Hospitals keep asking us for something that disinfects a ward after an infectious patient leaves, without sending a person in. I want a self-driving disinfection robot that goes to mapped points, fogs the room with 6 to 8% hydrogen peroxide and drives back to its charger. We'd sell about 150 a year to hospitals and the firms that equip them, so aim for a build cost near €7,000.

It has to drive down a 700 mm aisle between beds, so keep it within 600 mm long, 480 mm wide and 1 m high, and under 65 kg full. It carries 10 litres, makes at least 2 litres of mist an hour, throws it 2 m, and fogs for 1.5 hours on a charge. Top speed is 0.8 m/s. It climbs 9 degree ramps, stays put on them with the power off, and stops within 300 mm on a level floor when someone hits the emergency stop. If it dies in a doorway, a nurse must be able to free it and push it away. No hoses or cables outside, because the whole thing gets wiped down. Our existing dock has two sprung contacts, 40 mm apart and 165 mm above the floor, giving 29 V at 5 A. Service people should reach the battery, fuses and air filter without taking the robot apart.

We have the usual equipment builder's shop: mills and lathes, welding, sheet metal cutting and folding, and a paint line. Outside suppliers do castings, extrusions, plastic and rubber moulding, thermoforming, printed parts, plating and circuit boards. Motors, sensors and computers can come from catalogues.

The designer's answer:

**What the ramp and the aisle ask**

I size the drive at the mass limit of 65 kg. On 9 degrees the slope pulls with 65 × 9.81 × sin 9° = 100 N. Shared by two wheels of 86.5 mm radius, that is 4.3 N m each to hold, and about 4.7 N m to climb with rolling drag. The brakes must hold this without current. Top speed is only 0.8 / (π × 0.173) = 1.5 turns a second, or 88 rpm.

**Driven wheels in front, casters behind**

Two driven wheels steer by their difference in speed. An axle in the middle, with casters at both ends, would turn in the smallest circle. But with casters 195 mm either side, the foot of a 9 degree ramp lifts the front ones by 31 mm and the middle of the base by 15 mm. The driven wheels would have to drop 15 mm just where they must pull. So they go in front, at x = 122, and meet the ramp first. Two 75 mm swivel casters stand behind.

The price is a turning circle of about 830 mm: the rear corner lies 414 mm from the axle's middle. The robot drives through a 700 mm aisle but cannot turn round in it.

**Hub motors on sprung arms**

A geared motor needs its own axle bearings, brake and seals on each arm. A 173 mm hub motor brings them all: 6 N m rated against 4.7 needed, 18 N m peak, 160 rpm, and a 5 N m spring brake against 4.3.

Four wheels on a rigid base would leave one light on an uneven floor. Each hub therefore hangs on a folded 3 mm steel arm, 112 mm from its pivot. A 36 N/mm spring acts at 58 mm, which gives 36 × (58/112)² = 9.7 N/mm at the wheel. Rubber ends the travel about 9 mm up and 10 mm down.

Four M6 screws at 3 N m press the shaft's flat onto the arm with about 10 kN. The flat is 7.7 mm wide, so it resists 10 kN × 3.9 mm = 39 N m before it tips, twice the motor's peak.

**Keeping ten litres from tipping it**

The liquid is the largest load that comes and goes. An upright tank would put its middle near z = 600. Lying flat on the cabinet's floor, 290 × 330 × 126, its middle is at 438. I estimate the full robot's mass centre at x = -3, z = 305, so it tips forward at 125/305 = 0.41 g. The upright tank would raise the centre some 30 mm and leave 0.37 g.

The driver caps braking at 2 m/s² and 6 N m a wheel. That is 139 N, or 0.26 g at 54 kg. A fixed roller under the nose, 20 mm clear of the floor, catches the robot at 14 degrees if someone shoves it with the brakes closed.

**Making mist on 480 watt-hours**

A compressed-air nozzle needs a compressor. At an assumed 250 W, in place of a 120 W ultrasonic plate and a 40 W blower, the load rises from 235 to 325 W and the run falls from 1.7 to 1.3 hours. The ultrasonic plate wins, at a rated 2.4 l/h.

The robot parks at 15% charge, so a 15 Ah battery would fog for only 0.85 × 360/235 = 1.3 hours. The battery therefore has 20 Ah, for 0.85 × 480/235 = 1.7. It measures 230 × 130 × 110, weighs about 5.3 kg and lies low in the base.

The pump lifts 6 l/h into the chamber. A standpipe 76 mm above the chamber's floor returns the surplus to the tank, 21 mm below the air pipe's mouth. The blower's 30 m³/h leaves the 18 mm nozzle at 33 m/s. This takes 0.64 kPa of its 1.4 kPa; hose, baffle and duct share the rest. That air power, 8.3 l/s × 1.4 kPa = 12 W, is well inside the 31 W of the impeller's rated 0.02 N m at 15,000 rpm.

Wet parts are mostly HDPE, PP, stainless steel, FKM and silicone. The nozzle is anodised aluminium, since brass decomposes peroxide. A partition keeps the mist board in a dry front bay, and the blower draws its air through slots in the rear hatch, so none passes the boards. Fogged room air still seeps in through the door's vents, so the boards' coating must be chosen and tested.

**Covers without moulds**

An injection tool for a cover this size I take at €80,000: €530 on each of the first 150 robots, for one cover. Laser-cut 1.5 mm aluminium with rolled corners and powder paint needs no tool. It asks for flat walls, constant corner radii and edges broken before bending. The waist leans 25 degrees all round and turns inward at the top, which folded sheet could follow only with welded corners, so it is vacuum formed in ABS; the Wi-Fi antenna sits behind it. The tank is rotationally moulded, the cheap tool for a closed hollow body.

The chassis is 4 mm steel with folded flanges. Four aluminium posts carry a 3 mm aluminium deck, and the cabinet bolts to that through spacers and two bars. Chamber, head and neck are turned from stock.

**Bought parts and wiring**

Hubs, casters, battery, driver, computer, sensors, pump, blower and valves come from catalogues. The lidar looks out through a 35 mm slot that gives it over 190 degrees.

The motor cable, 6.5 mm, and brake lead, 2.5 mm, leave through the hub's 10 mm hollow shaft. The cabinet's harness rises through deck and floor, and all hoses run inside. The stop button first commands a controlled stop, then drops the drive's contactor after 0.9 s, and the brakes close. Diodes keep the charging contacts dead off the dock. Fuses on the controller would lie behind the base shell, so the charging fuse sits in the fuse block's sixth way, and the controller's own, of 0.5 to 1.5 A, reset themselves.

**Building and reaching it**

The chassis gets its posts, casters and suspension, then the electronics, deck and waist. The cabinet's frame follows, with tray, tank, shelf, pump and chamber. Hoses are clamped and tested while the base is open. The hood comes down over the duct, and base shell and rear cover go on last.

The rear cover bares the fuse block and the battery, which slides out rearward once its strap is off. The hatch bares filter and pump. The mist discs need the hood off, and a light strip needs cabinet and waist off.

**Check against the brief**

- Size: met, within 600 × 480 × 1000. 529 long over contacts and screw heads, and 875 high; 431 wide with both casters swung outward.
- Aisle: met for driving through, with 134 mm free each side, not for turning round; it must back out of a dead end.
- Mass: met on estimate, 44 kg dry and 54 full; to be weighed.
- Ten litres: met. The room inside is about 10.5 litres.
- Mist: 2.4 l/h by the plate's rating; output and the 2 m throw are to be tested.
- Disinfecting: not shown; the kill on surfaces has to be tested to EN 17272.
- Run time: met with a new pack. 0.85 × 480/235 gives 1.7 hours to the 15% charge at which the robot parks. It then has fogged about 4 of its 10 litres. With that 15% kept back, the 1.5 hours need 86% of the new capacity, so a pack that holds less must be replaced.
- Speed: met, capped at 0.8 m/s.
- Ramp: torque and brakes suffice. Full and nose up, the tyres need a friction of about 0.32 to hold and 0.35 to climb, or 0.39 to hold once backing has turned the casters forward; to be tested on wet vinyl.
- Stop: 0.8²/(2 × 2) = 0.16 m on the level; to be tested. Missed if the driver ignores the command: the robot runs 0.72 m before the contactor drops (point 4 below). Going nose first down a 9 degree ramp it takes about 0.3 m, and backing down one far more.
- Pushing it free: met while the pack has charge and its main and charging fuses are whole, or while a charger is on the contacts, through a key switch that opens both brakes. Missed without a charger if the pack is wholly dead or either fuse has blown, since there is no mechanical release. A blown charging fuse also lets the pack run down, so the robot may stop for the very fault that keeps its brakes shut.
- Dock: met, contacts 40 apart and 165 high, taking 29 V at 5 A through a 7.5 A fuse.
- Mapped points and return: lidar, cameras and encoders are fitted; driving and docking, in fog too, are unproven and need trials.
- No outside hoses or cables: met. What hangs below the chassis stays behind the skirt.
- Service access: met for battery, fuses and filter, behind two panels of four screws each. The mist board's fuses lie behind the door, and the controller's reset themselves.
- Cost: not costed, so the €7,000 stays open until the parts are quoted, before release. Sheet covers, catalogue drives and the few formed plastic parts serve it.

Two more hazards are still open: there is no bumper or cliff sensor, so stairs must be kept off the map. And an overfilled tank siphons through its vent to the floor, under the robot.

**What comes next**

None of this is in the model that follows yet, and all of it holds up its release.

1. Add floor-edge sensors at both ends and a contact bumper, all commanding the controlled stop; work out the sensors' reach from the 0.3 m that it takes nose first down a ramp, and let it only creep when backing down one, as the driven wheels then carry too little to brake hard. The bumper has only 71 mm of length for itself and its give, so near people the robot must go slowly enough to stop within that give.
2. Put a float valve in the filler pipe that shuts at ten litres, so that surplus stays in the pipe, in sight. The tank must grow by 0.5 litres, to take the 0.8 that drain back from the chamber after a run and still keep 0.2 of air. The valve must stay shut under up to 0.28 m of liquid in the pipe, so its seat and float have to be worked out and tried first.
3. Give both brakes a keyless hand release, to be worked out with the hubs' maker, as the hollow shaft is full.
4. Add a circuit that drops the contactor at once if the wheels don't slow after a stop command. The spring brakes alone need 0.15 m, which leaves under 0.2 s to notice and close them; work this out first.

design.py (build123d, millimetres) builds the pieces and their assembly, and ends with product, the parts list, where each made piece names the folder of its shop programs. Its other words: bodies: what moves as one, the first standing still; joins: how the copies of a body hold; joints: a tree, each at 0 in the pose drawn; holds_by: the pair that keeps a setting, or hand, or load; stops: copies that meet at the end of a range; rolls: how it runs on the floor; springs: their two ends; cables: drawn only; order: each copy with the way it comes from, and how far; show: about six seconds of the product at work; comes_out: pulls right out; along: threaded on before the wire is fixed; carries: the load of its use; yearly: how many are made in a year; spec: the ratings, loads, sizes and flows of such a product; drives: what moves each axis; tools: tool points with their payload. Part 1 of 4:

FILE: design.py
"""Ward disinfection robot: a two-wheel driven base that carries an ultrasonic peroxide fogger.

x points forward, y to the robot's left, z up. Plates have their origin under their middle;
the shells and the partition share the robot's datum, on the floor under the middle of the base.
"""
from functools import cache
from math import asin, atan2, cos, degrees, hypot, radians, sin, tan

from build123d import *


# ---------------------------------------------------------------- outside
WIDTH = 420
SKIN_T, SHEET_T, PLATE_T, CHASSIS_T = 1.5, 2, 3, 4
SEAM = 0.5
EDGE_BREAK = 0.3  # on both faces of the panels that a hand meets, brushed in the flat
BASE_REAR, BASE_FRONT, BASE_REAR_R, BASE_FRONT_R = -253, 253, 45, 32
SKIRT_Z, SKIRT_HIGH_Z, BASE_TOP = 66, 100, 320
SKIRT_RISE_X, SKIRT_RISE = -128, 23
TONGUE_Y = 85  # the rear skirt drops again between the casters
REAR_SEAM_X = -205
ARCH_R, ARCH_Z = 97, 82
SLOT_X, SLOT_Z, SLOT_H = 180, 211, 35
WAIST_H, WAIST_WALL, WAIST_LEAN, WAIST_R = 22.5, 2.5, 25, 6  # WAIST_H is the room under it
WAIST_Z = BASE_TOP + SEAM
WAIST_TOP = WAIST_Z + WAIST_H + WAIST_WALL
WAIST_OPENING = (-208, 215, 330, 15)  # rear, front, width, corner
LAMP_X, LAMP_Z, LAMPS, LAMP_PITCH = 7, 335, 14, 18
LIGHT_L, LIGHT_W = LAMPS * LAMP_PITCH, 9
CAB_REAR, CAB_FRONT, CAB_R, CAB_Z, CAB_TOP = -235, 250, 35, 365, 790
PLINTH_REAR, PLINTH_FRONT, PLINTH_W, PLINTH_R, PLINTH_H = -222, 237, 396, 18, 18
DOOR_X, DOOR_TOP, DOOR_R = 142, 751, 30
DOOR_SCREW = (155, 710)
VENT_X, VENT_Z, VENT_W, VENT_H, VENT_PITCH, VENT_ROW, VENT_ROWS, VENT_COLUMNS = 155, 383, 4, 18, 18, 16, 7, 4
HEAD_X, HEAD_D, HEAD_H, HEAD_EDGE, NECK_D, NECK_H = -101, 162, 73, 4, 100, 12
HEAD_Z = CAB_TOP + NECK_H
NOZZLE_H, NOZZLE_AF, NOZZLE_HEX, NOZZLE_TIP, NOZZLE_TIP_D = 39, 32, 17, 11, 24
STOP_X, PANEL_HOLE = 212, 22.3  # IEC 60947-5-1 hole for 22 mm devices
FILLER_X = 69
PULL_Z, PULL_W, PULL_H, PULL_PITCH = 727, 110, 40, 128
HATCH_W, HATCH_Z, HATCH_TOP, HATCH_R, HATCH_LAP = 316, 500, 768, 12, 22
CONTACT_Y, CONTACT_Z, CONTACT_D, CONTACT_H = 20, 165, 22, 11

# ---------------------------------------------------------------- running gear
SIDES = (-1, 1)  # right, left
TYRE_D, TYRE_W, RIM_D, RIM_FACE = 173, 46, 140, 19
AXLE_X, AXLE_Z, WHEEL_Y = 122, TYRE_D / 2, 183
SHAFT_D, SHAFT_FLAT, SHAFT_END, SHAFT_BORE = 16, 7, 81, 10
TRIM_D, TRIM_T, TRIM_GROOVE_D, TRIM_GROOVE_W, TRIM_GROOVE_H = 137, 4, 122, 8, 1.5
TRIM_WINDOW_D, TRIM_HUB_D, TRIM_PILOT_D, SPOKE_W, SPOKE_ROOT_W, SPOKE_ANGLE = 105, 26, 16, 5, 9, -10
CASTER_X, CASTER_Y, CASTER_D, CASTER_TRAIL, CASTER_H = -195, 150, 75, 28, 103
CASTER_HOLES = [(sx * 22.5, sy * 30) for sx in SIDES for sy in SIDES]
CASTER_BRACKET, BRACKET_TAB = (66, 96), 20
# The nose roller clears a 20 mm step and the foot of a 9 degree ramp. It meets the floor at 14 degrees of pitch, half way to the balance point.
ROLLER_X, ROLLER_CLEAR = 208, 20
ROLLER_Z, ROLLER_SCREWS = ROLLER_CLEAR + CASTER_D / 2, [(ROLLER_X + x, y) for x, y in CASTER_HOLES]
PIVOT_X, PIVOT_Z, ARM_Y, ARM_W = 10, 50, 126, 59
ARM_TOP = AXLE_Z - SHAFT_FLAT - PIVOT_Z  # the shaft's flat lies on the arm's web
ARM_REACH = AXLE_X - PIVOT_X
BLOCK_L, BLOCK_W, LOBE_R, BUSH_D, PIN_D = 35, 50, 15, 12, 10
BLOCK_SCREWS, BLOCK_DOWELS = [(0, s * 15) for s in SIDES], [(s * 11, 0) for s in SIDES]
BLOCK_THREAD, DOWEL_D, DOWEL_L, DOWEL_DEPTH, DOWEL_PRESS = 19, 5, 12, 9, 0.02  # the block's holes are reamed under size, and grip both pins
# The rear pin places the block. The front one is a diamond pin, which only sets the wheel's toe and lets the holes' distance stray by 0.08.
DIAMOND_PLAY, DIAMOND_LAND, DIAMOND_ANGLE = 0.05, 1.5, 60
PIN_L, PIN_PLAY, CLIP_GROOVE_D, CLIP_GROOVE_W, CLIP_AT = 67, 0.04, 8, 1.1, ARM_W / 2 + 0.3  # DIN 6799 8
CLAMP_L, CLAMP_W, CLAMP_H, CLAMP_GAP, CLAMP_THREAD, CLAMP_PLATE_T = 50, 44, 25, 0.5, 16, 8
CLAMP_HOLES = [(sx * 16, sy * 11) for sx in SIDES for sy in SIDES]
# 36 N/mm, fitted at 235 N: the arm stands within 2 mm of level at the wheel, empty or full.
SPRING_X, SPRING_D, SPRING_WIRE, SPRING_COILS, SPRING_FREE = 68, 36, 4.5, 3.75, 46
SEAT_D, SEAT_T, SEAT_SPIGOT_D, SEAT_SPIGOT_H, SEAT_PILOT_D, SEAT_PILOT_H = 40, 3, 26, 5, 25.8, 2.5
ROD_D, ROD_L, ROD_STUD, ROD_AF, ROD_HEAD = 14, 64.5, 16, 19, 6
DROOP_PAD_D, DROOP_PAD_T, DROOP_WASHER_T, BUFFER_D, BUFFER_H = 38, 6, 3, 20, 10

# ---------------------------------------------------------------- inside the base
CHASSIS_Z = 125
CHASSIS_TOP, DECK_Z = CHASSIS_Z + CHASSIS_T, BASE_TOP - PLATE_T
SPRING_Z = PIVOT_Z + ARM_TOP + SEAT_T
SPRING_L = CHASSIS_Z - SEAT_T - SPRING_Z
POST_D, POST_Y, POST_THREAD = 20, 144, 15
POSTS = [(x, s * POST_Y) for x in (-148, AXLE_X) for s in SIDES]
WELL_Y, LINER_L, LINER_H, LINER_SCREWS = ARM_Y + 30, 190, 58.5, [(s * 70, -12) for s in SIDES]
TAB_W, TAB_LEG, TAB_Z, LEDGE_Y, STAY_W = 18, 26, (198, 282), 160, 24
STAY_X, STAY_Y, STAY_SCREW = -185, 190, 15  # the stay's front face; its end screws lie STAY_SCREW behind and before it
STAY_FEET, STAY_HEADS = ([(STAY_X + way * STAY_SCREW, s * STAY_Y) for s in SIDES] for way in SIDES)
FRONT_SCREW_Y, REAR_SCREW_Y, LOW_SCREW_Z, HIGH_SCREW_Z = 110, 95, 108, 301
BATTERY_X, BATTERY_L, BATTERY_W, BATTERY_H, BATTERY_PLAY = -92, 230, 130, 110, 2
BATTERY_Z, BATTERY_PAD, BATTERY_STRAP_W, LIP_Y, LIP_SCREW_Y = SKIRT_Z + SHEET_T, 10, 30, 88, 80
BATTERY_PAD_SET, BATTERY_SOCKET_Y, BATTERY_SOCKET_H, BATTERY_POLES = 7, 40, 72, 11
BATTERY_REAR = BATTERY_X - BATTERY_L / 2
STRAP_LIP_REACH = 5
BATTERY_STRAP_X = BATTERY_REAR + STRAP_LIP_REACH - SHEET_T + BATTERY_STRAP_W / 2  # the strap's lip bears on the battery
STRAP_SCREWS, LIP_SCREWS = ([(x, s * LIP_SCREW_Y) for s in SIDES] for x in (BATTERY_STRAP_X, BATTERY_X + 75))
PILLARS, PILLAR_H = [(x, s * 95) for x in (-135, 45) for s in SIDES], 60
TRAY_Z = CHASSIS_TOP + PILLAR_H
COMPUTER_X, COMPUTER_HOLES = -48, [(sx * 38, sy * 72) for sx in SIDES for sy in SIDES]
BOARD_T, BOARD_RISE = 1.6, 10
CONTROLLER_X, CONTROLLER_SIZE = 62, (80, 130)
MIST_BOARD_AT, MIST_BOARD_SIZE = (-30, 560), (100, 70)
LIGHT_BOARD_SIZE, LIGHT_BOARD_DEPTH, LIGHT_SHIFT = (LIGHT_L + 20, 10), 9.3, 8
DRIVER_X, DRIVER_HOLES = 130, [(sx * 35, sy * 69) for sx in SIDES for sy in SIDES]
CONTACTOR_AT, CONTACTOR_HOLES = (-42, 140), [(s * 29, 0) for s in SIDES]
CONVERTER_AT, CONVERTER_HOLES = (-40, -138), [(0, s * 36) for s in SIDES]
FUSES_X, FUSES_HOLES = -138, [(0, s * 54) for s in SIDES]
COUPLING_AT, COUPLING_HOLES, COUPLING_H, OUTLET_H, OUTLET_PROUD, POPPET_TRAVEL = (-224, 130), [(0, s * 18) for s in SIDES], 26, 13, 8, 4
OUTLET_Z = CHASSIS_TOP + OUTLET_H
VALVE_Z, VALVE_HALF, VALVE_SOCKET, SPINDLE_D = 278, 14, 18, 10
LIDAR_X, LIDAR_Z, LIDAR_D, LIDAR_HOLES = 205, 197, 76, [(sx * 20, sy * 20) for sx in SIDES for sy in SIDES]
LIDAR_FEET = [(sx * 25, sy * 96) for sx in SIDES for sy in SIDES]
SLOT_PILLARS = [(sx * 28, sy * 62) for sx in SIDES for sy in SIDES]
SLOT_REAR, SLOT_WALL_X = 136, 161
ROOF_SCREWS = [(145, y) for y in (-180, -60, 60, 180)]
CAMERA_X, CAMERA_SIZE, CAMERA_HOLES = 237, (25, 90, 25), [(0, s * 22.5) for s in SIDES]
CAMERA_WINDOW, CAMERA_EYE_H, CAMERA_SEAL_T = (76, 12), 13, 3  # the seal is squeezed to 2 between camera and shell
SONAR_Y, SONAR_Z, SONAR_D, SONAR_FEET = 130, 165, 20, [(-27, s * 9) for s in SIDES]
SONAR_X = BASE_FRONT - SKIN_T - SEAM
REAR_SONAR_Y, REAR_EYE_Z, ANTENNA_AT = 85, 215, (120, 331)
SWITCH_Z, RELEASE_Y = 262, 55
HOLDER_W, HOLDER_H, HOLDER_T, HOLDER_SCREW_Y, HOLDER_SPIGOT = 100, 28, 10, 42, (64, 20)
MOTOR_WAYS, MOTOR_HOLE, MOTOR_CABLE = [(54, s * 44) for s in SIDES], 28, 6.5  # the motor's plug, 24 over its corners, passes the hole
BRAKE_WAY, BRAKE_LEAD = (66, 0), 2.5
HARNESS_AT, HARNESS_HOLE, GROMMET_HOLE = (195, -100), 25, 16
LIGHT_WAYS = [(185, s * 178) for s in SIDES]
WAIST_SCREWS = [(x, s * 178) for x in (-140, -35, 130) for s in SIDES]

# ---------------------------------------------------------------- inside the cabinet
BEARER_X, BEARER_W, BEARER_H = (-194, 152), 20, 15
BEARER_Z = CAB_Z - BEARER_H
BOLTS = [(x, s * POST_Y) for x in BEARER_X for s in SIDES]
FRAME_SCREW_Y = 50
FLOOR_TOP = CAB_Z + PLATE_T
COVER_Z = CAB_TOP - SHEET_T
GASKET_T, GASKET_SET = 1.5, 1
RIM_W, RIM_Z = 20, COVER_Z - GASKET_SET - SHEET_T
PARTITION_X, PARTITION_FLANGE, JAMB_GAP, REAR_FRAME_W = 128, 42, 1, 340
RIM_STUDS = [(x, s * y) for x, y in ((-214, 189), (-120, 197), (30, 197), (237, 120)) for s in SIDES]
HOOD_SCREWS = [(x, s * 120) for x in (-220, BEARER_X[1]) for s in SIDES]
HOOD_SCREW_Y, HOOD_SCREW_Z = 90, 400
DOOR_FOOT_Y, DOOR_FOOT_Z, DOOR_LEDGE_Y = 90, 385, 145
DRIP_REAR, DRIP_W, DRIP_H, DRIP_T = -183, 342, 25, 1
DRIP_TOP = FLOOR_TOP + DRIP_T
DRIP_SCREWS = [(s * 120, FLOOR_TOP + 17) for s in SIDES]  # high in the front wall, so that the wet floor has no screw hole
# The tank lies flat on the cabinet's floor, midway between axle and casters, and holds 10 l under a little air.
TANK_L, TANK_W, TANK_H, TANK_R, TANK_WALL = 290, 330, 126, 18, 4
TANK_PAD, TANK_PAD_SET, TANK_REST, TANK_REST_Y = (90, 20, 12), 8, (240, 20, 6), 143
TANK_X, TANK_Z = PARTITION_X - TANK_PAD_SET - TANK_L / 2, DRIP_TOP + TANK_REST[2]
TANK_TOP = TANK_Z + TANK_H
BEAD_X, BEAD_L, BEAD_W, BEAD_H = (-32, 16), 240, 28, 4
BOSS_D, BOSS_T, BOSS_HOLE, OUTLET_HOLE = 24, 3, 16, 12
DRAIN_AT, SPOUT_AT, PROBE_AT = (-140, 118), (-105, -118), (FILLER_X, -110)
STEM_Z, STEM_D = DECK_Z - 5, 10  # spout and tank outlet reach through the deck, and take hose and valve below this height
GAUGE_AT, GAUGE_THREAD, GAUGE_HOLE, GAUGE_BOSS_D, DIAL_D, DIAL_FLANGE_D = (FILLER_X, 80), 24, 32, 40, 36, 52  # M24 x 1.5
# The tank's vent is its overflow too. Its crest lies 64 above the tank's roof, out of the slosh and under the chamber's floor; it siphons 8 l/min to the floor.
TANK_VENT_AT, CREST_Z, VENT_HOSE_D, VENT_HOSE_BORE, VENT_BARB_L, VENT_HOSE_HOLE = (50, -135), TANK_TOP + 64, 16, 12, 22, 20
FLOOR_WAY, DECK_WAY, CHASSIS_WAY = (0, -182), (0, -172), (-100, -172)  # the vent hose passes outside the drip tray, and inside the base shell's tabs
WAIST_NOTCH = (DECK_WAY[0] - 12, DECK_WAY[0] + 12, FLOOR_WAY[1] - 8, -145, 8)  # x from and to, y from and to, corner
SHELF_Z, SHELF_Y = TANK_TOP + TANK_PAD_SET, TANK_W / 2 + TANK_PAD_SET
SHELF_TOP, SHELF_REAR, SHELF_FRONT = SHELF_Z + SHEET_T, TANK_X - TANK_L / 2 - TANK_PAD_SET - SHEET_T, -22
SHELF_SCREWS = [(HEAD_X + sx * 60, sy * (SHELF_Y + 14)) for sx in SIDES for sy in SIDES]
FILL_PIPE_D, FILL_PIPE_WALL, FILLER_SOCKET_D = 50, 3, 50.6  # DIN 8074 pipe, 50.0 to 50.5
FILLER_D, FILLER_H, FILLER_BORE, FILLER_SOCKET = 60, 33, 44, 10  # FILLER_H is up to the cap's seat
WELL_D, WELL_H, COLLAR_D, FILLER_FLANGE_D, FILLER_FLANGE_T, COLLAR_SEAL_T, COLLAR_SEAL_SET = 68, 6.5, 76, 96, 5, 6, 4
FILLER_Z = CAB_TOP - WELL_H - FILLER_H
CAP_VENT_D, CAP_VENT_TOP, CAP_BREATHER_D, CAP_BREATHER_Z = 5, 9, 3, 8.5
CAP_THREAD, CAP_PITCH, CAP_D, CAP_T, CAP_PLUG, GRIP_W, GRIP_H = 48, 2, 64, 6, 13, 12, 6  # M48 x 2
SEAL_T, SEAL_SET = 2, 1.6  # flat FKM seals: as cut, as squeezed
SOFT_SEAL_T, CAP_SEAL_SET, LID_SEAL_SET = 3, 2, 2.4  # the cap's foam liner and the lid's silicone ring
CAP_Z = FILLER_Z + FILLER_H + CAP_SEAL_SET
DISC_D, TUBE_D, TUBE_WALL, TUBE_H, BOTTOM_T, LID_T = 170, 140, 5, 135, 15, 22
TUBE_END_D, TUBE_END_H, RECESS_D, RECESS_H, RECESS_LEAD = 139, 5, 139.4, 4, 0.8  # DIN 8077 pipe runs up to 1.3 over, so its ends are turned
TIE_CIRCLE, LEG_H, TIE_L, TIE_WASHER_T = 155, 40, 190, 1.2
TIES = [(TIE_CIRCLE / 2 * cos(radians(a)), TIE_CIRCLE / 2 * sin(radians(a))) for a in range(30, 360, 90)]  # none under the air pipe
LEG_TOP = SHELF_TOP + LEG_H
BOTTOM_Z = LEG_TOP + TIE_WASHER_T
WET_Z = BOTTOM_Z + BOTTOM_T - RECESS_H
LID_Z = WET_Z + TUBE_H + LID_SEAL_SET - RECESS_H
LID_TOP = LID_Z + LID_T
OVERFLOW_AT, FEED_AT, AIR_AT, FLOAT_AT = (0, 57), (0, -47), (43, 0), (-48, 0)  # from the chamber's axis
SPOUT_D, SPOUT_WALL = 7, 1
MIST_PLATE_HOLE = 20.5
FLOAT_H, WEIR_H, AIR_H, BAFFLE_H = 68, 76, 97, 115  # above the chamber's floor
RISER_D, RISER_WALL, RISER_SOCKET, TAIL_THREAD, WEEP_D = 6, 0.5, 8, 10, 0.8
PIPE_WALL, AIR_D, AIR_END_D, AIR_END_L, AIR_L, BAFFLE_D = 2, 32, 31.9, 60, 92, 70  # DIN 8077 pipe runs up to 0.3 over, so its end is turned
AIR_X, AIR_Z = HEAD_X + AIR_AT[0], WET_Z + AIR_H
DUCT_D, DUCT_L, SOCKET_D, SOCKET_H, RING_GROOVE_D, RING_GROOVE_W, RING_DEPTH = 40, 80, 40.6, 14, 43.3, 3, 4  # O-ring 40 x 2
PIPE_LEAD = (1.6, 2)  # lead-in for the O-ring: less in diameter, length
DUCT_BORE = DUCT_D - 2 * PIPE_WALL
NECK_SPIGOT_D, NECK_SPIGOT_H, NECK_SCREW_CIRCLE, FUNNEL_D, FUNNEL_H = 56, 23, 72, 52, 5
NECK_SCREWS = [(sx * NECK_SCREW_CIRCLE / 2 * cos(radians(45)), sy * NECK_SCREW_CIRCLE / 2 * sin(radians(45))) for sx in SIDES for sy in SIDES]
BAYONET_R, BAYONET_ANGLES, BAYONET_TURN, STUD_GRIP = 31, (0, 110, 240), 25, 8  # unevenly spaced, so that the head fits one way only
KEY_SLOT_W, KEY_HOLE_D, KEY_ROOM_W, KEY_LIP, KEY_DEPTH = 5.6, 9.8, 9.6, STUD_GRIP - 0.3, 12.5
BAYONET = [(BAYONET_R * cos(radians(a)), BAYONET_R * sin(radians(a))) for a in BAYONET_ANGLES]
HEAD_WALL, HEAD_ROOF, HEAD_FLOOR_T, HEAD_FLOOR_D, HEAD_DISH, HEAD_SPIGOT_H, HEAD_BORE = 10, 6, 19, 150, 4.5, 12, 32
NOZZLE_THREAD, NOZZLE_PITCH, NOZZLE_STUB, NOZZLE_BORE, NOZZLE_SEAT, NOZZLE_SEAT_D = 24, 1.5, 10, 18, 78.5, 38  # M24 x 1.5
BLOWER_W, BLOWER_R, BLOWER_EYE = 40, 46, 44
BLOWER_X, BLOWER_Y, BLOWER_Z = AIR_X - BLOWER_W / 2, 135, SHELF_TOP + 52
BLOWER_HOLES = [(35 * cos(radians(a)), 35 * sin(radians(a))) for a in (0, 120, 240)]
BLOWER_FEET = [(BLOWER_X - 36, BLOWER_Y + s * 25) for s in SIDES]
HOSE_Y, HOSE_Z, FEED_Z = BLOWER_Y + BLOWER_R - AIR_D / 2, AIR_Z + AIR_L, 772
PUMP_X, PUMP_AT, PUMP_PORT, PUMP_HOLES = -100, (-130, SHELF_TOP + 84), 38, [(19, 26), (-19, -26)]
PUMP_FEET = [(PUMP_X + 18, PUMP_AT[0] + s * 24) for s in SIDES]
# The tank floats on its pads, so its ports lie well aside from pump and chamber, and each hose has a bend to take up the difference.
PUMP_LINE, WEIR_AT = (PUMP_X - PUMP_PORT, PUMP_AT[0]), (HEAD_X, OVERFLOW_AT[1])
SUCTION_AT, RETURN_AT, ELBOW_H = (PUMP_LINE[0], -30), (45, 135), 14
TANK_PORTS = [SUCTION_AT, RETURN_AT, PROBE_AT]
SENSOR_AT, SENSOR_HOLES, SENSOR_RISE, SENSOR_HEAD_D = (0, 640), [(0, s * 26) for s in SIDES], 90, 20  # its head stands in the room's air, on the face away from the nozzle
WET_WAY_Y, WET_WAY_Z = (-110, 60, 100), 545
WET_WAYS = [(y, WET_WAY_Z) for y in WET_WAY_Y]
HOSE_D, HOSE_BORE, BARB_D, BARB_L = 10, 6, 6.8, 15

CLEAR = {3: 3.4, 4: 4.5, 5: 5.5, 6: 6.6, 8: 9}  # ISO 273, medium
PITCH = {3: 0.5, 4: 0.7, 5: 0.8, 6: 1, 8: 1.25}
CLINCH = {3: (4.2, 6.3, 1.5), 4: (5.4, 7.9, 2), 5: (6.4, 8.7, 2), 6: (8.7, 11, 4)}  # hole, body, height
STANDOFF = {3: 4.2, 4: 7.1}
UP, DOWN, FORE, AFT, LEFT, RIGHT = (0, 0, 1), (0, 0, -1), (1, 0, 0), (-1, 0, 0), (0, 1, 0), (0, -1, 0)
CUT, KEEP = Mode.SUBTRACT, Mode.INTERSECT
STANDING = (Align.CENTER, Align.CENTER, Align.MIN)


# ================================================================ features
def shifted(spots, by):
    return [(x + by[0], y + by[1]) for x, y in spots]


def board_holes(size):
    return [(sx * (size[0] / 2 - 5), sy * (size[1] / 2 - 5)) for sx in SIDES for sy in SIDES]


def rounds(d, z0, z1, spots=((0, 0),), plane=Plane.XY, mode=Mode.ADD):
    """Bosses from z0 to z1 along the plane's normal."""
    with Locations(*[plane * Pos(x, y, z0) for x, y in spots]):
        Cylinder(d / 2, z1 - z0, align=STANDING, mode=mode)


def holes(d, spots=((0, 0),), z0=-1000, z1=1000, plane=Plane.XY):
    rounds(d, z0, z1, spots, plane, CUT)


def tapped(m, depth, spots, plane):
    """Blind threads into the plane, drilled three pitches deeper."""
    holes(m, spots, -depth, 0, plane)
    holes(round(m - PITCH[m] + 0.01, 1), spots, -depth - 3 * PITCH[m], 0, plane)


def block(x0, x1, y0, y1, z0, z1, r=0, plane=Plane.XY, mode=Mode.ADD):
    with BuildSketch(plane.offset(z0)) as outline:
        with Locations(((x0 + x1) / 2, (y0 + y1) / 2)):
            RectangleRounded(x1 - x0, y1 - y0, r) if r else Rectangle(x1 - x0, y1 - y0)
    extrude(outline.sketch, z1 - z0, dir=plane.z_dir, mode=mode)


def hexagon(af, z0, z1, mode=Mode.ADD):
    with BuildSketch(Plane.XY.offset(z0)) as outline:
        RegularPolygon(af / 2, 6, major_radius=False)
    extrude(outline.sketch, z1 - z0, mode=mode)


def turned(*profile, mode=Mode.ADD):
    """Revolves (diameter, z) corners about z."""
    with BuildSketch(Plane.XZ) as section:
        Polygon(*[(d / 2, z) for d, z in profile], align=None)
    revolve(section.sketch, Axis.Z, mode=mode)


def plan(rear, front, width, rear_r, front_r, inset=0.0, z=0.0):
    """An outline with round corners, seen from above."""
    with BuildSketch(Plane.XY.offset(z)) as outline:
        with Locations(((rear + front) / 2, 0)):
            Rectangle(front - rear - 2 * inset, width - 2 * inset)
        fillet(outline.vertices().group_by(Axis.X)[0], rear_r - inset)
        fillet(outline.vertices().group_by(Axis.X)[-1], front_r - inset)
    return outline.sketch


def base_plan(inset=0.0, z=0.0):
    return plan(BASE_REAR, BASE_FRONT, WIDTH, BASE_REAR_R, BASE_FRONT_R, inset, z)


def cabinet_plan(inset=0.0, z=0.0):
    return plan(CAB_REAR, CAB_FRONT, WIDTH, CAB_R, CAB_R, inset, z)


def bent(corners, t, plane, length, radii=None):
    """Sheet folded square at the corners of its middle line, drawn out to both sides of the plane."""
    points = [Vector(*c) for c in corners]
    ways = [(b - a).normalized() for a, b in zip(points, points[1:])]
    radii = radii or [t] * (len(points) - 2)
    edges, ends = [], []
    for side in (t / 2, -t / 2):
        beside = [Vector(-w.Y, w.X) * side for w in ways]
        here = start = points[0] + beside[0]
        for k, r in enumerate(radii):
            before, after = points[k + 1] - ways[k] * (r + t / 2), points[k + 1] + ways[k + 1] * (r + t / 2)
            edges += [Edge.make_line(here, before + beside[k]), Edge.make_tangent_arc(before + beside[k], ways[k], after + beside[k + 1])]
            here = after + beside[k + 1]
        edges.append(Edge.make_line(here, points[-1] + beside[-1]))
        ends.append((start, points[-1] + beside[-1]))
    edges += [Edge.make_line(a, b) for a, b in zip(*ends)]
    extrude(plane.offset(-length / 2) * Face(Wire(edges)), length, dir=plane.z_dir)


def flange(edge, out, way, t, reach, height, length):
    """A flange from the point 'edge' in the middle of the sheet: its outer face stands 'reach' further out."""
    bent([(0, 0), (reach - t / 2, 0), (reach - t / 2, height - t / 2)], t, Plane(edge, x_dir=out, z_dir=Vector(out).cross(Vector(way))), length)


def break_edges(part, t, size):
    """Breaks the cut edges that a sheet has so far; with a size of 0 it stays as the laser leaves it."""
    if size:
        broad = [edge for face in part.faces() if 2 * face.area / sum(e.length for e in face.edges()) > 1.2 * t for edge in face.edges()]
        chamfer([edge for edge in broad if broad.count(edge) == 1], size)


def hat(half, low, high, brim, t):
    """Middle line of a hat section: crown at 'high', brims at 'low'."""
    return [(-brim, low), (-half, low), (-half, high), (half, high), (half, low), (brim, low)]


ACROSS = Plane.YZ  # y, z; its normal is x
SIDE = Plane.XZ  # x, z; its normal points to the right side
INNER_Y = WIDTH / 2 - SKIN_T


# ================================================================ chassis and suspension
@cache
def make_chassis(edge_break=EDGE_BREAK):
    """The battery's bay is open to the rear; the battery tray ties its two sides together."""
    edge_x, edge_y, well_x, well_y = BASE_FRONT - 10, WIDTH / 2 - 12, PIVOT_X + 20, WELL_Y
    bay_x, bay_y = BATTERY_L / 2 + 6, BATTERY_W / 2 + 6.5
    with BuildPart() as part:
        with BuildSketch() as outline:
            RectangleRounded(2 * edge_x, 2 * edge_y, 35)
            with Locations(*[(well_x + 150, s * (well_y + 50)) for s in SIDES]):
                RectangleRounded(300, 100, 8, mode=CUT)
            with Locations((BATTERY_X - bay_x, 0)):
                RectangleRounded(4 * bay_x, 2 * bay_y, 3, mode=CUT)
            with Locations(*[(CASTER_X, s * (CASTER_Y - (CASTER_BRACKET[1] - PLATE_T) / 2)) for s in SIDES]):
                Rectangle(BRACKET_TAB + 0.4, PLATE_T + 0.4, mode=CUT)
        extrude(amount=CHASSIS_T)
        reach, middle = BASE_FRONT - SKIN_T - edge_x, CHASSIS_T / 2
        flange((edge_x, 0, middle), FORE, DOWN, CHASSIS_T, reach, 30, 2 * FRONT_SCREW_Y + 40)
        for s in SIDES:
            flange((-edge_x, s * REAR_SCREW_Y, middle), AFT, DOWN, CHASSIS_T, reach, 30, 36)
            flange((-65, s * edge_y, middle), (0, s, 0), DOWN, CHASSIS_T, 9, 27, 170)
        break_edges(part, CHASSIS_T, edge_break)
        arms = [(0, s * ARM_Y) for s in SIDES]
        holes(CLEAR[6], POSTS + BUFFERS)
        holes(CLEAR[8], shifted(arms, (SPRING_X, 0)) + [p for s in SIDES for p in shifted(BLOCK_SCREWS, (PIVOT_X, s * ARM_Y))])
        holes(DOWEL_D, CHASSIS_DOWELS)
        holes(CLINCH[5][0], CHASSIS_M5)
        holes(4, CHASSIS_M4)
        holes(MOTOR_HOLE, MOTOR_WAYS)
        holes(GROMMET_HOLE, [SPOUT_AT, BRAKE_WAY])
        holes(VENT_HOSE_HOLE, [CHASSIS_WAY])
        holes(CLINCH[6][0], ROLLER_SCREWS)
        holes(4, [(s * FRONT_SCREW_Y, LOW_SCREW_Z - CHASSIS_Z) for s in SIDES], edge_x, BASE_FRONT, ACROSS)
        holes(4, [(s * REAR_SCREW_Y, LOW_SCREW_Z - CHASSIS_Z) for s in SIDES], BASE_REAR, -edge_x, ACROSS)
    return part.part


CHASSIS_DOWELS = [p for s in SIDES for p in shifted(BLOCK_DOWELS, (PIVOT_X, s * ARM_Y))]
CHASSIS_M5 = PILLARS + STRAP_SCREWS + LIP_SCREWS
UNIT_SCREWS = shifted(DRIVER_HOLES, (DRIVER_X, 0)) + shifted(CONTACTOR_HOLES, CONTACTOR_AT) + shifted(CONVERTER_HOLES, CONVERTER_AT) + shifted(COUPLING_HOLES, COUPLING_AT)
LINER_FEET = [(AXLE_X + x, s * (WELL_Y + y)) for s in SIDES for x, y in LINER_SCREWS]
SONAR_SCREWS = [p for s in SIDES for p in shifted(SONAR_FEET, (SONAR_X, s * SONAR_Y))]
CHASSIS_M4 = UNIT_SCREWS + shifted(LIDAR_FEET, (LIDAR_X, 0)) + STAY_FEET + LINER_FEET + SONAR_SCREWS
BUFFERS = [(AXLE_X, s * ARM_Y) for s in SIDES]


@cache
def make_wheel_liner():
    """Shuts the tyre's spray out of the base. Its wall stands on the edge of the wheel well, at y = 0, with the wheel toward +y."""
    reach, middle, deep = 4, -SKIN_T / 2, INNER_Y - 1 - WELL_Y + SKIN_T
    half, high = LINER_L / 2 - reach, LINER_H - reach
    with BuildPart() as part:
        block(-half, half, reach, high, 0, SKIN_T, plane=SIDE)
        flange((0, middle, high), UP, LEFT, SKIN_T, reach, deep, 2 * half)
        for s in SIDES:
            flange((s * half, middle, (reach + high) / 2), (s, 0, 0), LEFT, SKIN_T, reach, deep, high - reach)
            flange((s * 55, middle, reach), DOWN, RIGHT, SKIN_T, reach, 20, 66)
        holes(CLEAR[4], LINER_SCREWS, 0, reach)
    return part.part


@cache
def make_caster_bracket():
    """A channel whose inner leg is tabbed into the chassis."""
    length, half, high = CASTER_BRACKET[0], (CASTER_BRACKET[1] - PLATE_T) / 2, CHASSIS_Z - CASTER_H
    with BuildPart() as part:
        bent([(-half, high), (-half, PLATE_T / 2), (half, PLATE_T / 2), (half, high)], PLATE_T, ACROSS, length)
        block(-BRACKET_TAB / 2, BRACKET_TAB / 2, half - PLATE_T / 2, half + PLATE_T / 2, high, high + CHASSIS_T)
        holes(CLINCH[6][0], CASTER_HOLES)
    return part.part


@cache
def make_pivot_block():
    top = Plane.XY.offset(CHASSIS_Z - PIVOT_Z)
    with BuildPart() as part:
        block(-BLOCK_L / 2, BLOCK_L / 2, -BLOCK_W / 2, BLOCK_W / 2, -LOBE_R, CHASSIS_Z - PIVOT_Z)
        with Locations(*[Plane((0, s * BLOCK_W / 2, 0), z_dir=(0, s, 0)) for s in SIDES]):
            CounterSinkHole(BUSH_D / 2, BUSH_D / 2 + 0.3, BLOCK_W / 2, 90)
        tapped(8, BLOCK_THREAD, BLOCK_SCREWS, top)
        holes(DOWEL_D - DOWEL_PRESS, BLOCK_DOWELS, -DOWEL_DEPTH, 0, top)
        holes(DOWEL_D - 0.2, BLOCK_DOWELS, -DOWEL_DEPTH - 1, 0, top)
    return part.part


@cache
def make_arm():
    half, web, nose = (ARM_W - PLATE_T) / 2, 26, ARM_REACH + 30
    with BuildPart() as part:
        bent([(-half, -LOBE_R), (-half, ARM_TOP - PLATE_T / 2), (half, ARM_TOP - PLATE_T / 2), (half, -LOBE_R)], PLATE_T, ACROSS, 2 * nose)
        with BuildSketch(SIDE):
            with BuildLine():
                Polyline((0, LOBE_R), (web, LOBE_R), (web, ARM_TOP + 1), (nose, ARM_TOP + 1), (nose, 7), (ARM_REACH - 20, 7), (web + 10, -LOBE_R), (0, -LOBE_R))
                ThreePointArc((0, -LOBE_R), (-LOBE_R, 0), (0, LOBE_R))
            make_face()
        extrude(amount=ARM_W, both=True, mode=KEEP)
        holes(PIN_D, plane=SIDE)
        holes(SEAT_PILOT_D + 0.6, [(SPRING_X - PIVOT_X, 0)])
        holes(CLEAR[6], shifted(CLAMP_HOLES, (ARM_REACH, 0)))
    return part.part


@cache
def make_pivot_pin():
    d, end = PIN_D - PIN_PLAY, PIN_L / 2
    with BuildPart() as part:
        turned((0, -end), (d - 1, -end), (d, 0.5 - end), (d, end - 0.5), (d - 1, end), (0, end))
        for z in (CLIP_AT, -CLIP_AT - CLIP_GROOVE_W):
            turned((CLIP_GROOVE_D, z), (PIN_D, z), (PIN_D, z + CLIP_GROOVE_W), (CLIP_GROOVE_D, z + CLIP_GROOVE_W), mode=CUT)
    return part.part


@cache
def make_shaft_clamp():
    """Presses the motor shaft's flat onto the arm; it stands clear of the arm, so the screws squeeze the shaft."""
    centre = SHAFT_FLAT - CLAMP_GAP
    with BuildPart() as part:
        block(-CLAMP_L / 2, CLAMP_L / 2, -CLAMP_W / 2, CLAMP_W / 2, 0, CLAMP_H)
        with BuildSketch(SIDE):
            SlotCenterToCenter(2 * centre, SHAFT_D, rotation=90)
        extrude(amount=CLAMP_W, both=True, mode=CUT)
        tapped(6, CLAMP_THREAD, CLAMP_HOLES, Plane.XY.rotated((180, 0, 0)))
    return part.part


@cache
def make_clamp_plate():
    """Backs the arm's web under the shaft."""
    with BuildPart() as part:
        block(-CLAMP_L / 2, CLAMP_L / 2, -CLAMP_W / 2, CLAMP_W / 2, 0, CLAMP_PLATE_T)
        holes(CLEAR[6], CLAMP_HOLES)
    return part.part


ROD_RELIEF = (6.2, 2.5)


@cache
def make_spring_rod():
    """Guides the spring, and carries the pad that ends the arm's droop. Its shoulder is at z = 0."""
    with BuildPart() as part:
        hexagon(ROD_AF, -ROD_L - ROD_HEAD, -ROD_L)
        turned((0, -ROD_L), (ROD_D, -ROD_L), (ROD_D, -0.1), (ROD_D - 0.2, 0), (ROD_RELIEF[0], 0), ROD_RELIEF, (8, ROD_RELIEF[1]), (8, ROD_STUD - 1), (6, ROD_STUD), (0, ROD_STUD))
    return part.part


def seat_outline(bore, pilot):
    top = SEAT_T + SEAT_SPIGOT_H
    below = [(bore, -SEAT_PILOT_H), (SEAT_PILOT_D, -SEAT_PILOT_H), (SEAT_PILOT_D, 0)] if pilot else [(bore, 0)]
    return [*below, (SEAT_D, 0), (SEAT_D, SEAT_T), (SEAT_SPIGOT_D, SEAT_T), (SEAT_SPIGOT_D, top - 0.5), (SEAT_SPIGOT_D - 1, top), (bore, top)]


UPPER_SEAT_BORE, LOWER_SEAT_BORE = ROD_D + 0.5, ROD_D + 7.5


@cache
def make_upper_seat():
    with BuildPart() as part:
        turned(*seat_outline(UPPER_SEAT_BORE, False))
    return part.part


@cache
def make_lower_seat():
    with BuildPart() as part:
        turned(*seat_outline(LOWER_SEAT_BORE, True))
    return part.part


@cache
def ring(d, bore, t):
    with BuildPart() as part:
        with BuildSketch():
            Circle(d / 2)
            Circle(bore / 2, mode=CUT)
        extrude(amount=t)
    return part.part


def make_spring():
    return ring(SPRING_D, SPRING_D - 2 * SPRING_WIRE, SPRING_L)


def make_droop_pad():
    return ring(DROOP_PAD_D, ROD_D - 0.3, DROOP_PAD_T)


TRIM_SCREWS = [(TRIM_GROOVE_D / 2 * cos(radians(a)), TRIM_GROOVE_D / 2 * sin(radians(a))) for a in (0, 120, 240)]


@cache
def make_wheel_trim():
    """Two bright rings and three spokes."""
    with BuildPart() as part:
        rounds(TRIM_D, 0, TRIM_T)
        with BuildSketch() as windows:
            Circle(TRIM_WINDOW_D / 2)
            Circle(TRIM_HUB_D / 2, mode=CUT)
            with PolarLocations(0, 3):
                Polygon((0, -SPOKE_ROOT_W / 2), (TRIM_D / 2, -SPOKE_W / 2 + 1), (TRIM_D / 2, SPOKE_W / 2 - 1), (0, SPOKE_ROOT_W / 2), align=None, mode=CUT)
            fillet([v for v in windows.vertices() if hypot(v.X, v.Y) < TRIM_HUB_D], 8)
            fillet([v for v in windows.vertices() if hypot(v.X, v.Y) > TRIM_WINDOW_D / 2 - 1], 2)
        extrude(amount=TRIM_T, mode=CUT)
        with BuildSketch(Plane.XY.offset(TRIM_T)):
            Circle((TRIM_GROOVE_D + TRIM_GROOVE_W) / 2)
            Circle((TRIM_GROOVE_D - TRIM_GROOVE_W) / 2, mode=CUT)
        extrude(amount=-TRIM_GROOVE_H, mode=CUT)
        holes(TRIM_PILOT_D + 0.3)
        holes(CLEAR[3], TRIM_SCREWS)
    return part.part


@cache
def make_post():
    high = DECK_Z - CHASSIS_TOP
    with BuildPart() as part:
        turned((0, 0), (POST_D - 1, 0), (POST_D, 0.5), (POST_D, high - 0.5), (POST_D - 1, high), (0, high))
        tapped(6, POST_THREAD, [(0, 0)], Plane.XY.offset(high))
        tapped(6, POST_THREAD, [(0, 0)], Plane.YX)
    return part.part


def make_spacer():
    return ring(POST_D, CLEAR[6], BEARER_Z - BASE_TOP)


@cache
def make_deck():
    edge = BASE_FRONT - 10
    with BuildPart() as part:
        extrude(base_plan(SKIN_T + SEAM), PLATE_T)
        for s, y in ((1, FRONT_SCREW_Y), (-1, REAR_SCREW_Y)):
            block(s * (edge + 10) - 10, s * (edge + 10) + 10, -y - 24, y + 24, -1, PLATE_T + 1, 1.5, mode=CUT)
            flange((s * edge, 0, PLATE_T / 2), (s, 0, 0), DOWN, PLATE_T, BASE_FRONT - SKIN_T - edge, 29, 2 * y + 40)
            holes(CLINCH[4][0], [(side * y, HIGH_SCREW_Z - DECK_Z) for side in SIDES], s * (edge + 5) - 5, s * (edge + 5) + 5, ACROSS)
        holes(CLEAR[6], POSTS)
        holes(CLINCH[6][0], BOLTS)
        holes(STANDOFF[4], WAIST_SCREWS)
        holes(HARNESS_HOLE, [HARNESS_AT])
        holes(GROMMET_HOLE, [DRAIN_AT, SPOUT_AT, *LIGHT_WAYS])
        holes(VENT_HOSE_HOLE, [DECK_WAY])
        holes(CLEAR[4], STAY_HEADS)
    return part.part


# ================================================================ battery, electronics, lidar
BAY_HALF = BATTERY_W / 2 + BATTERY_PLAY + SHEET_T / 2


@cache
def make_battery_tray():
    """The battery slides in from the rear, against the front flange."""
    with BuildPart() as part:
        bent(hat(BAY_HALF, CHASSIS_TOP - SKIRT_Z + SHEET_T / 2, SHEET_T / 2, LIP_Y, SHEET_T), SHEET_T, ACROSS, BATTERY_L - 4)
        flange((BATTERY_L / 2 - 2, 0, SHEET_T / 2), FORE, UP, SHEET_T, 2 + BATTERY_PLAY + SHEET_T, 30, BATTERY_W - 8)
        holes(CLEAR[5], shifted(STRAP_SCREWS + LIP_SCREWS, (-BATTERY_X, 0)))
    return part.part


STRAP_FOOT_Z, BATTERY_TOP = CHASSIS_TOP + SHEET_T, BATTERY_Z + BATTERY_H
STRAP_CROWN = BATTERY_TOP + BATTERY_PAD_SET - STRAP_FOOT_Z


@cache
def make_battery_strap():
    """Holds the battery down; its lip keeps it from sliding out."""
    with BuildPart() as part:
        bent(hat(BAY_HALF, SHEET_T / 2, STRAP_CROWN + SHEET_T / 2, LIP_Y, SHEET_T), SHEET_T, ACROSS, BATTERY_STRAP_W)
        flange((-BATTERY_STRAP_W / 2, 0, STRAP_CROWN + SHEET_T / 2), AFT, DOWN, SHEET_T, STRAP_LIP_REACH, 40, 44)
        holes(CLEAR[5], [(0, s * LIP_SCREW_Y) for s in SIDES])
    return part.part


@cache
def make_battery_pad():
    with BuildPart() as part:
        block(-BATTERY_STRAP_W / 2, BATTERY_STRAP_W / 2, 5 - BATTERY_W / 2, BATTERY_W / 2 - 5, 0, BATTERY_PAD, 2)
    return part.part


TRAY_M4 = shifted(COMPUTER_HOLES, (COMPUTER_X, 0)) + shifted(FUSES_HOLES, (FUSES_X, 0))


@cache
def make_electronics_tray():
    with BuildPart() as part:
        block(-168, 108, -103, 103, 0, SHEET_T, 8)
        holes(CLEAR[5], PILLARS)
        holes(CLINCH[4][0], TRAY_M4)
        holes(STANDOFF[3], shifted(board_holes(CONTROLLER_SIZE), (CONTROLLER_X, 0)))
    return part.part


@cache
def bare_board(size, mounted=True):
    with BuildPart() as part:
        block(-size[0] / 2, size[0] / 2, -size[1] / 2, size[1] / 2, 0, BOARD_T)
        if mounted:
            holes(3.2, board_holes(size))
    return part.part


def make_controller_board():
    return bare_board(CONTROLLER_SIZE)


def make_mist_board():
    return bare_board(MIST_BOARD_SIZE)


def make_light_board():
    return bare_board(LIGHT_BOARD_SIZE, False)


@cache
def make_lidar_bracket():
    """Bridges the servo driver."""
    with BuildPart() as part:
        bent(hat(82, SHEET_T / 2, LIDAR_Z - CHASSIS_TOP - SHEET_T / 2, 105, SHEET_T), SHEET_T, ACROSS, 76)
        holes(CLEAR[4], LIDAR_FEET)
        holes(CLEAR[3], LIDAR_HOLES)
        holes(STANDOFF[4], SLOT_PILLARS)
    return part.part


@cache
def make_sonar_bracket():
    """Holds a front ultrasonic sensor on the chassis, so that no lead hangs on the shell. Its face is at x = 0."""
    high = SONAR_Z - CHASSIS_TOP
    with BuildPart() as part:
        bent([(SONAR_FEET[0][0] - 8, SHEET_T / 2), (-SHEET_T / 2, SHEET_T / 2), (-SHEET_T / 2, high + 17)], SHEET_T, SIDE, 34)
        holes(SONAR_D, [(0, high)], plane=ACROSS)
        holes(CLEAR[4], SONAR_FEET)
    return part.part

@cache
def make_camera_seal():
    wide, high = CAMERA_WINDOW
    with BuildPart() as part:
        with BuildSketch():
            RectangleRounded(wide + 10, high + 10, 8)
            RectangleRounded(wide, high, 5, mode=CUT)
        extrude(amount=CAMERA_SEAL_T)
    return part.part


@cache
def make_slot_floor(edge_break=EDGE_BREAK):
    with BuildPart() as part:
        extrude(base_plan(SKIN_T + SEAM), SHEET_T)
        block(BASE_REAR, SLOT_REAR, -WIDTH, WIDTH, 0, SHEET_T, mode=CUT)
        break_edges(part, SHEET_T, edge_break)
        holes(LIDAR_D + 3, [(LIDAR_X, 0)])
        holes(CLEAR[4], shifted(SLOT_PILLARS, (LIDAR_X, 0)))
        holes(CLINCH[4][0], ROOF_SCREWS)
    return part.part


@cache
def make_slot_roof(edge_break=EDGE_BREAK):
    """Back wall and ceiling of the lidar slot."""
    low, high = SHEET_T / 2, SLOT_H + SHEET_T / 2
    with BuildPart() as part:
        bent([(SLOT_REAR, low), (SLOT_WALL_X, low), (SLOT_WALL_X, high), (BASE_FRONT, high)], SHEET_T, SIDE, WIDTH)
        extrude(base_plan(SKIN_T + SEAM), 2 * SLOT_H, mode=KEEP)
        break_edges(part, SHEET_T, edge_break)
        holes(CLEAR[4], ROOF_SCREWS)
        holes(CLEAR[3], shifted(CAMERA_HOLES, (CAMERA_X, 0)))
    return part.part


# ================================================================ shells of the base
CAMERA_Z = SLOT_Z + SLOT_H + SHEET_T


def base_wall():
    extrude(base_plan(0, SKIRT_Z), BASE_TOP - SKIRT_Z)
    extrude(base_plan(SKIN_T, SKIRT_Z), BASE_TOP - SKIRT_Z, mode=CUT)


@cache
def make_base_shell(edge_break=EDGE_BREAK):
    with BuildPart() as part:
        base_wall()
        with BuildSketch(SIDE):
            Polygon((SKIRT_RISE_X, 0), (SKIRT_RISE_X, SKIRT_Z), (SKIRT_RISE_X - SKIRT_RISE, SKIRT_HIGH_Z), (REAR_SEAM_X, SKIRT_HIGH_Z),
                    (REAR_SEAM_X, BASE_TOP + 1), (BASE_REAR - 1, BASE_TOP + 1), (BASE_REAR - 1, 0), align=None)
            with Locations((AXLE_X, ARCH_Z)):
                Circle(ARCH_R)
            with Locations((SLOT_X + 50, SLOT_Z + SLOT_H / 2)):
                RectangleRounded(100, SLOT_H, 2)
        extrude(amount=WIDTH, both=True, mode=CUT)
        (wide, high), eye = CAMERA_WINDOW, CAMERA_Z + CAMERA_EYE_H
        block(-wide / 2, wide / 2, eye - high / 2, eye + high / 2, 0, WIDTH, 5, ACROSS, CUT)  # depth camera
        holes(SONAR_D + 6, [(s * SONAR_Y, SONAR_Z) for s in SIDES], 0, WIDTH, ACROSS)
        break_edges(part, SKIN_T, edge_break)
        holes(CLEAR[4], [(s * FRONT_SCREW_Y, z) for s in SIDES for z in (LOW_SCREW_Z, HIGH_SCREW_Z)], 0, WIDTH, ACROSS)
    return part.part


@cache
def make_shell_tab():
    """Its back, at x = 0, is spot-welded to the shell. Four are screwed to the stays; four are ledges behind the slot's floor and roof; two on the door stand on the cabinet's floor."""
    with BuildPart() as part:
        bent([(-TAB_LEG, SKIN_T / 2), (-SKIN_T / 2, SKIN_T / 2), (-SKIN_T / 2, TAB_LEG)], SKIN_T, SIDE, TAB_W)
        holes(CLINCH[4][0], [(STAY_Y - INNER_Y, 0)])
    return part.part


@cache
def make_shell_stay():
    """Stands between chassis and deck. Its screws face the rear, so the shell slides off forward under the cabinet."""
    x, low, high, end = -SHEET_T / 2, SHEET_T / 2, DECK_Z - CHASSIS_TOP - SHEET_T / 2, STAY_SCREW + 10
    with BuildPart() as part:
        bent([(-end, low), (x, low), (x, high), (end, high)], SHEET_T, SIDE, STAY_W)
        holes(CLEAR[4], [(-STAY_SCREW, 0)])
        holes(CLINCH[4][0], [(STAY_SCREW, 0)])
        holes(CLEAR[5], [(0, z - CHASSIS_TOP) for z in TAB_Z], plane=ACROSS)
    return part.part


REAR_UNITS = [(0, SWITCH_Z), (RELEASE_Y, SWITCH_Z), (0, REAR_EYE_Z)]  # main switch, brake release, docking camera


@cache
def make_rear_cover(edge_break=EDGE_BREAK):
    with BuildPart() as part:
        base_wall()
        block(REAR_SEAM_X - 2 * SEAM, WIDTH, -WIDTH, WIDTH, 0, BASE_TOP, mode=CUT)
        with BuildSketch(ACROSS):
            for s in SIDES:
                Polygon((s * TONGUE_Y, 0), (s * TONGUE_Y, SKIRT_Z), (s * (TONGUE_Y + SKIRT_RISE), SKIRT_HIGH_Z), (s * WIDTH, SKIRT_HIGH_Z), (s * WIDTH, 0), align=None)
        extrude(amount=WIDTH, both=True, mode=CUT)
        break_edges(part, SKIN_T, edge_break)
        w, h = HOLDER_SPIGOT[0] / 2 + 0.4, HOLDER_SPIGOT[1] / 2 + 0.4
        block(-w, w, CONTACT_Z - h, CONTACT_Z + h, -WIDTH, 0, 5, ACROSS, CUT)
        holes(CLEAR[4], [(s * REAR_SCREW_Y, z) for s in SIDES for z in (LOW_SCREW_Z, HIGH_SCREW_Z)] + [(s * HOLDER_SCREW_Y, CONTACT_Z) for s in SIDES], plane=ACROSS)
        holes(PANEL_HOLE, REAR_UNITS, plane=ACROSS)
        holes(SONAR_D, [(s * REAR_SONAR_Y, REAR_EYE_Z) for s in SIDES], plane=ACROSS)
        holes(GROMMET_HOLE, [(DRAIN_AT[1], VALVE_Z)], plane=ACROSS)  # for the drain valve's key
        holes(VENT_HOSE_HOLE, [(COUPLING_AT[1], OUTLET_Z)], plane=ACROSS)  # drain coupling
    return part.part


HOLDER_SINK, CONTACT_STUD, CONTACT_RELIEF = 3, 28, (4.6, 2)


@cache
def make_contact_holder():
    with BuildPart() as part:
        block(-HOLDER_W / 2, HOLDER_W / 2, -HOLDER_H / 2, HOLDER_H / 2, 0, HOLDER_T, 6)
        block(-HOLDER_SPIGOT[0] / 2, HOLDER_SPIGOT[0] / 2, -HOLDER_SPIGOT[1] / 2, HOLDER_SPIGOT[1] / 2, -HOLDER_SINK, 0, 5)
        holes(CLEAR[6], [(s * CONTACT_Y, 0) for s in SIDES])
        holes(4, [(s * HOLDER_SCREW_Y, 0) for s in SIDES])
    return part.part


@cache
def make_charging_contact():
    with BuildPart() as part:
        turned((0, -CONTACT_STUD), (4.4, -CONTACT_STUD), (6, 0.8 - CONTACT_STUD), (6, -CONTACT_RELIEF[1]), (CONTACT_RELIEF[0], -CONTACT_RELIEF[1]), (CONTACT_RELIEF[0], 0),
               (CONTACT_D, 0), (CONTACT_D, CONTACT_H - 2), (CONTACT_D - 4, CONTACT_H), (0, CONTACT_H))
    return part.part


def waist_body(wall, below=0.0):
    """The waist's outside, or with a wall the room under it; z = 0 is its rim."""
    inset = wall / cos(radians(WAIST_LEAN)) - below * tan(radians(WAIST_LEAN))
    with BuildPart() as body:
        extrude(base_plan(inset, -below), WAIST_H + WAIST_WALL - wall + below, taper=WAIST_LEAN)
        fillet(body.edges().group_by(Axis.Z)[-1], WAIST_R - wall)
    return body.part


def light_plane(s, z=0.0):
    """The middle of a light strip on the waist's sloping face."""
    y = WIDTH / 2 - (LAMP_Z - WAIST_Z) * tan(radians(WAIST_LEAN))
    return Plane((LAMP_X, s * y, z + LAMP_Z - WAIST_Z), x_dir=FORE, z_dir=(0, s * cos(radians(WAIST_LEAN)), sin(radians(WAIST_LEAN))))


WINDOW_L, WINDOW_R = LIGHT_L + 4, 2


@cache
def make_waist():
    rear, front, width, corner = WAIST_OPENING
    with BuildPart() as part:
        add(waist_body(0))
        add(waist_body(WAIST_WALL, 1), mode=CUT)
        block(rear, front, -width / 2, width / 2, 0, 2 * WAIST_H, corner, mode=CUT)
        block(*WAIST_NOTCH[:4], WAIST_H - 1, 2 * WAIST_H, WAIST_NOTCH[4], mode=CUT)  # for the vent hose
        holes(CLEAR[4], WAIST_SCREWS)
        for s in SIDES:
            block(-WINDOW_L / 2, WINDOW_L / 2, -LIGHT_W / 2, LIGHT_W / 2, -WAIST_WALL - 1, 1, WINDOW_R, light_plane(s), CUT)
    return part.part


LENS_PLAY = 0.2
LENS_L, LENS_W, LENS_R = WINDOW_L - 2 * LENS_PLAY, LIGHT_W - 2 * LENS_PLAY, WINDOW_R - LENS_PLAY
DIFFUSER_ENDS = (-WINDOW_L / 2 - 10, WINDOW_L / 2 + 20)  # past both ends of the light board
# Half of the diffuser's section: lens, gluing flange, and the groove for the light board.
DIFFUSER_HALF = [(LENS_W / 2, 0), (LENS_W / 2, -WAIST_WALL), (7, -WAIST_WALL), (7, -4.2), (6.6, -4.2), (6.6, -LIGHT_BOARD_DEPTH - 1.3), (4.2, -LIGHT_BOARD_DEPTH - 1.3),
                 (4.2, -LIGHT_BOARD_DEPTH), (5.3, -LIGHT_BOARD_DEPTH), (5.3, -7.3), (4.2, -7.3), (4.2, -6.3), (5.3, -6.3), (5.3, -4.2)]
DIFFUSER = DIFFUSER_HALF + [(-u, v) for u, v in reversed(DIFFUSER_HALF)]


@cache
def make_diffuser():
    """Its lens fills the waist's window, and its flange is glued all round behind it, so no liquid reaches the board."""
    rear, front = DIFFUSER_ENDS
    with BuildPart() as part:
        with BuildSketch(ACROSS.offset(rear)):
            Polygon(*DIFFUSER, align=None)
        extrude(amount=front - rear, dir=FORE)
        with BuildSketch():
            Rectangle(2 * front, 2 * LIGHT_W)
            RectangleRounded(LENS_L, LENS_W, LENS_R, mode=CUT)
        extrude(amount=-WAIST_WALL, mode=CUT)
    return part.part


# ================================================================ cabinet
BEARER_L, BEARER_THREAD = PLINTH_W - 2 * SHEET_T - 2 * SEAM, 9
PLINTH_SCREW_Z = BEARER_Z + BEARER_H / 2


@cache
def make_bearer():
    with BuildPart() as part:
        block(-BEARER_W / 2, BEARER_W / 2, -BEARER_L / 2, BEARER_L / 2, 0, BEARER_H)
        holes(CLEAR[6], [(0, s * POST_Y) for s in SIDES])
        holes(5, [(0, s * FRAME_SCREW_Y) for s in SIDES])
        for s in SIDES:
            tapped(4, BEARER_THREAD, [(0, 0)], Plane((0, s * BEARER_L / 2, BEARER_H / 2), z_dir=(0, s, 0)))
    return part.part


@cache
def make_plinth():
    """A trim ring on the bearers' ends, of steel to bear knocks. It stands clear of floor and waist."""
    with BuildPart() as part:
        for inset, mode in ((0, Mode.ADD), (SHEET_T, CUT)):
            extrude(plan(PLINTH_REAR, PLINTH_FRONT, PLINTH_W, PLINTH_R, PLINTH_R, inset, CAB_Z - SEAM), -PLINTH_H, mode=mode)
        block(0, WIDTH, -0.1, 0.1, 0, CAB_Z, mode=CUT)  # butt seam, welded
        holes(CLEAR[4], [(x, PLINTH_SCREW_Z) for x in BEARER_X], plane=SIDE)
    return part.part


LEGS = shifted(TIES, (HEAD_X, 0))
FRAME_SCREWS = [(x, s * FRAME_SCREW_Y) for x in BEARER_X for s in SIDES]


@cache
def make_cabinet_floor(edge_break=EDGE_BREAK):
    edge = CAB_FRONT - 10
    with BuildPart() as part:
        extrude(cabinet_plan(SKIN_T + SEAM), PLATE_T)
        block(edge, edge + 20, -DOOR_FOOT_Y - 24, DOOR_FOOT_Y + 24, -1, PLATE_T + 1, 1.5, mode=CUT)
        flange((edge, 0, PLATE_T / 2), FORE, UP, PLATE_T, CAB_FRONT - SKIN_T - edge, 30, 2 * DOOR_FOOT_Y + 40)
        break_edges(part, PLATE_T, edge_break)
        holes(CLINCH[4][0], [(s * DOOR_FOOT_Y, DOOR_FOOT_Z - CAB_Z) for s in SIDES], plane=ACROSS)
        holes(CLEAR[6], BOLTS)
        holes(CLEAR[5], FRAME_SCREWS)
        holes(CLINCH[5][0], SHELF_SCREWS)
        holes(HARNESS_HOLE, [HARNESS_AT])
        holes(GROMMET_HOLE, [DRAIN_AT, SPOUT_AT])
        holes(VENT_HOSE_HOLE, [FLOOR_WAY])
    return part.part


JAMB_Y = INNER_Y - JAMB_GAP
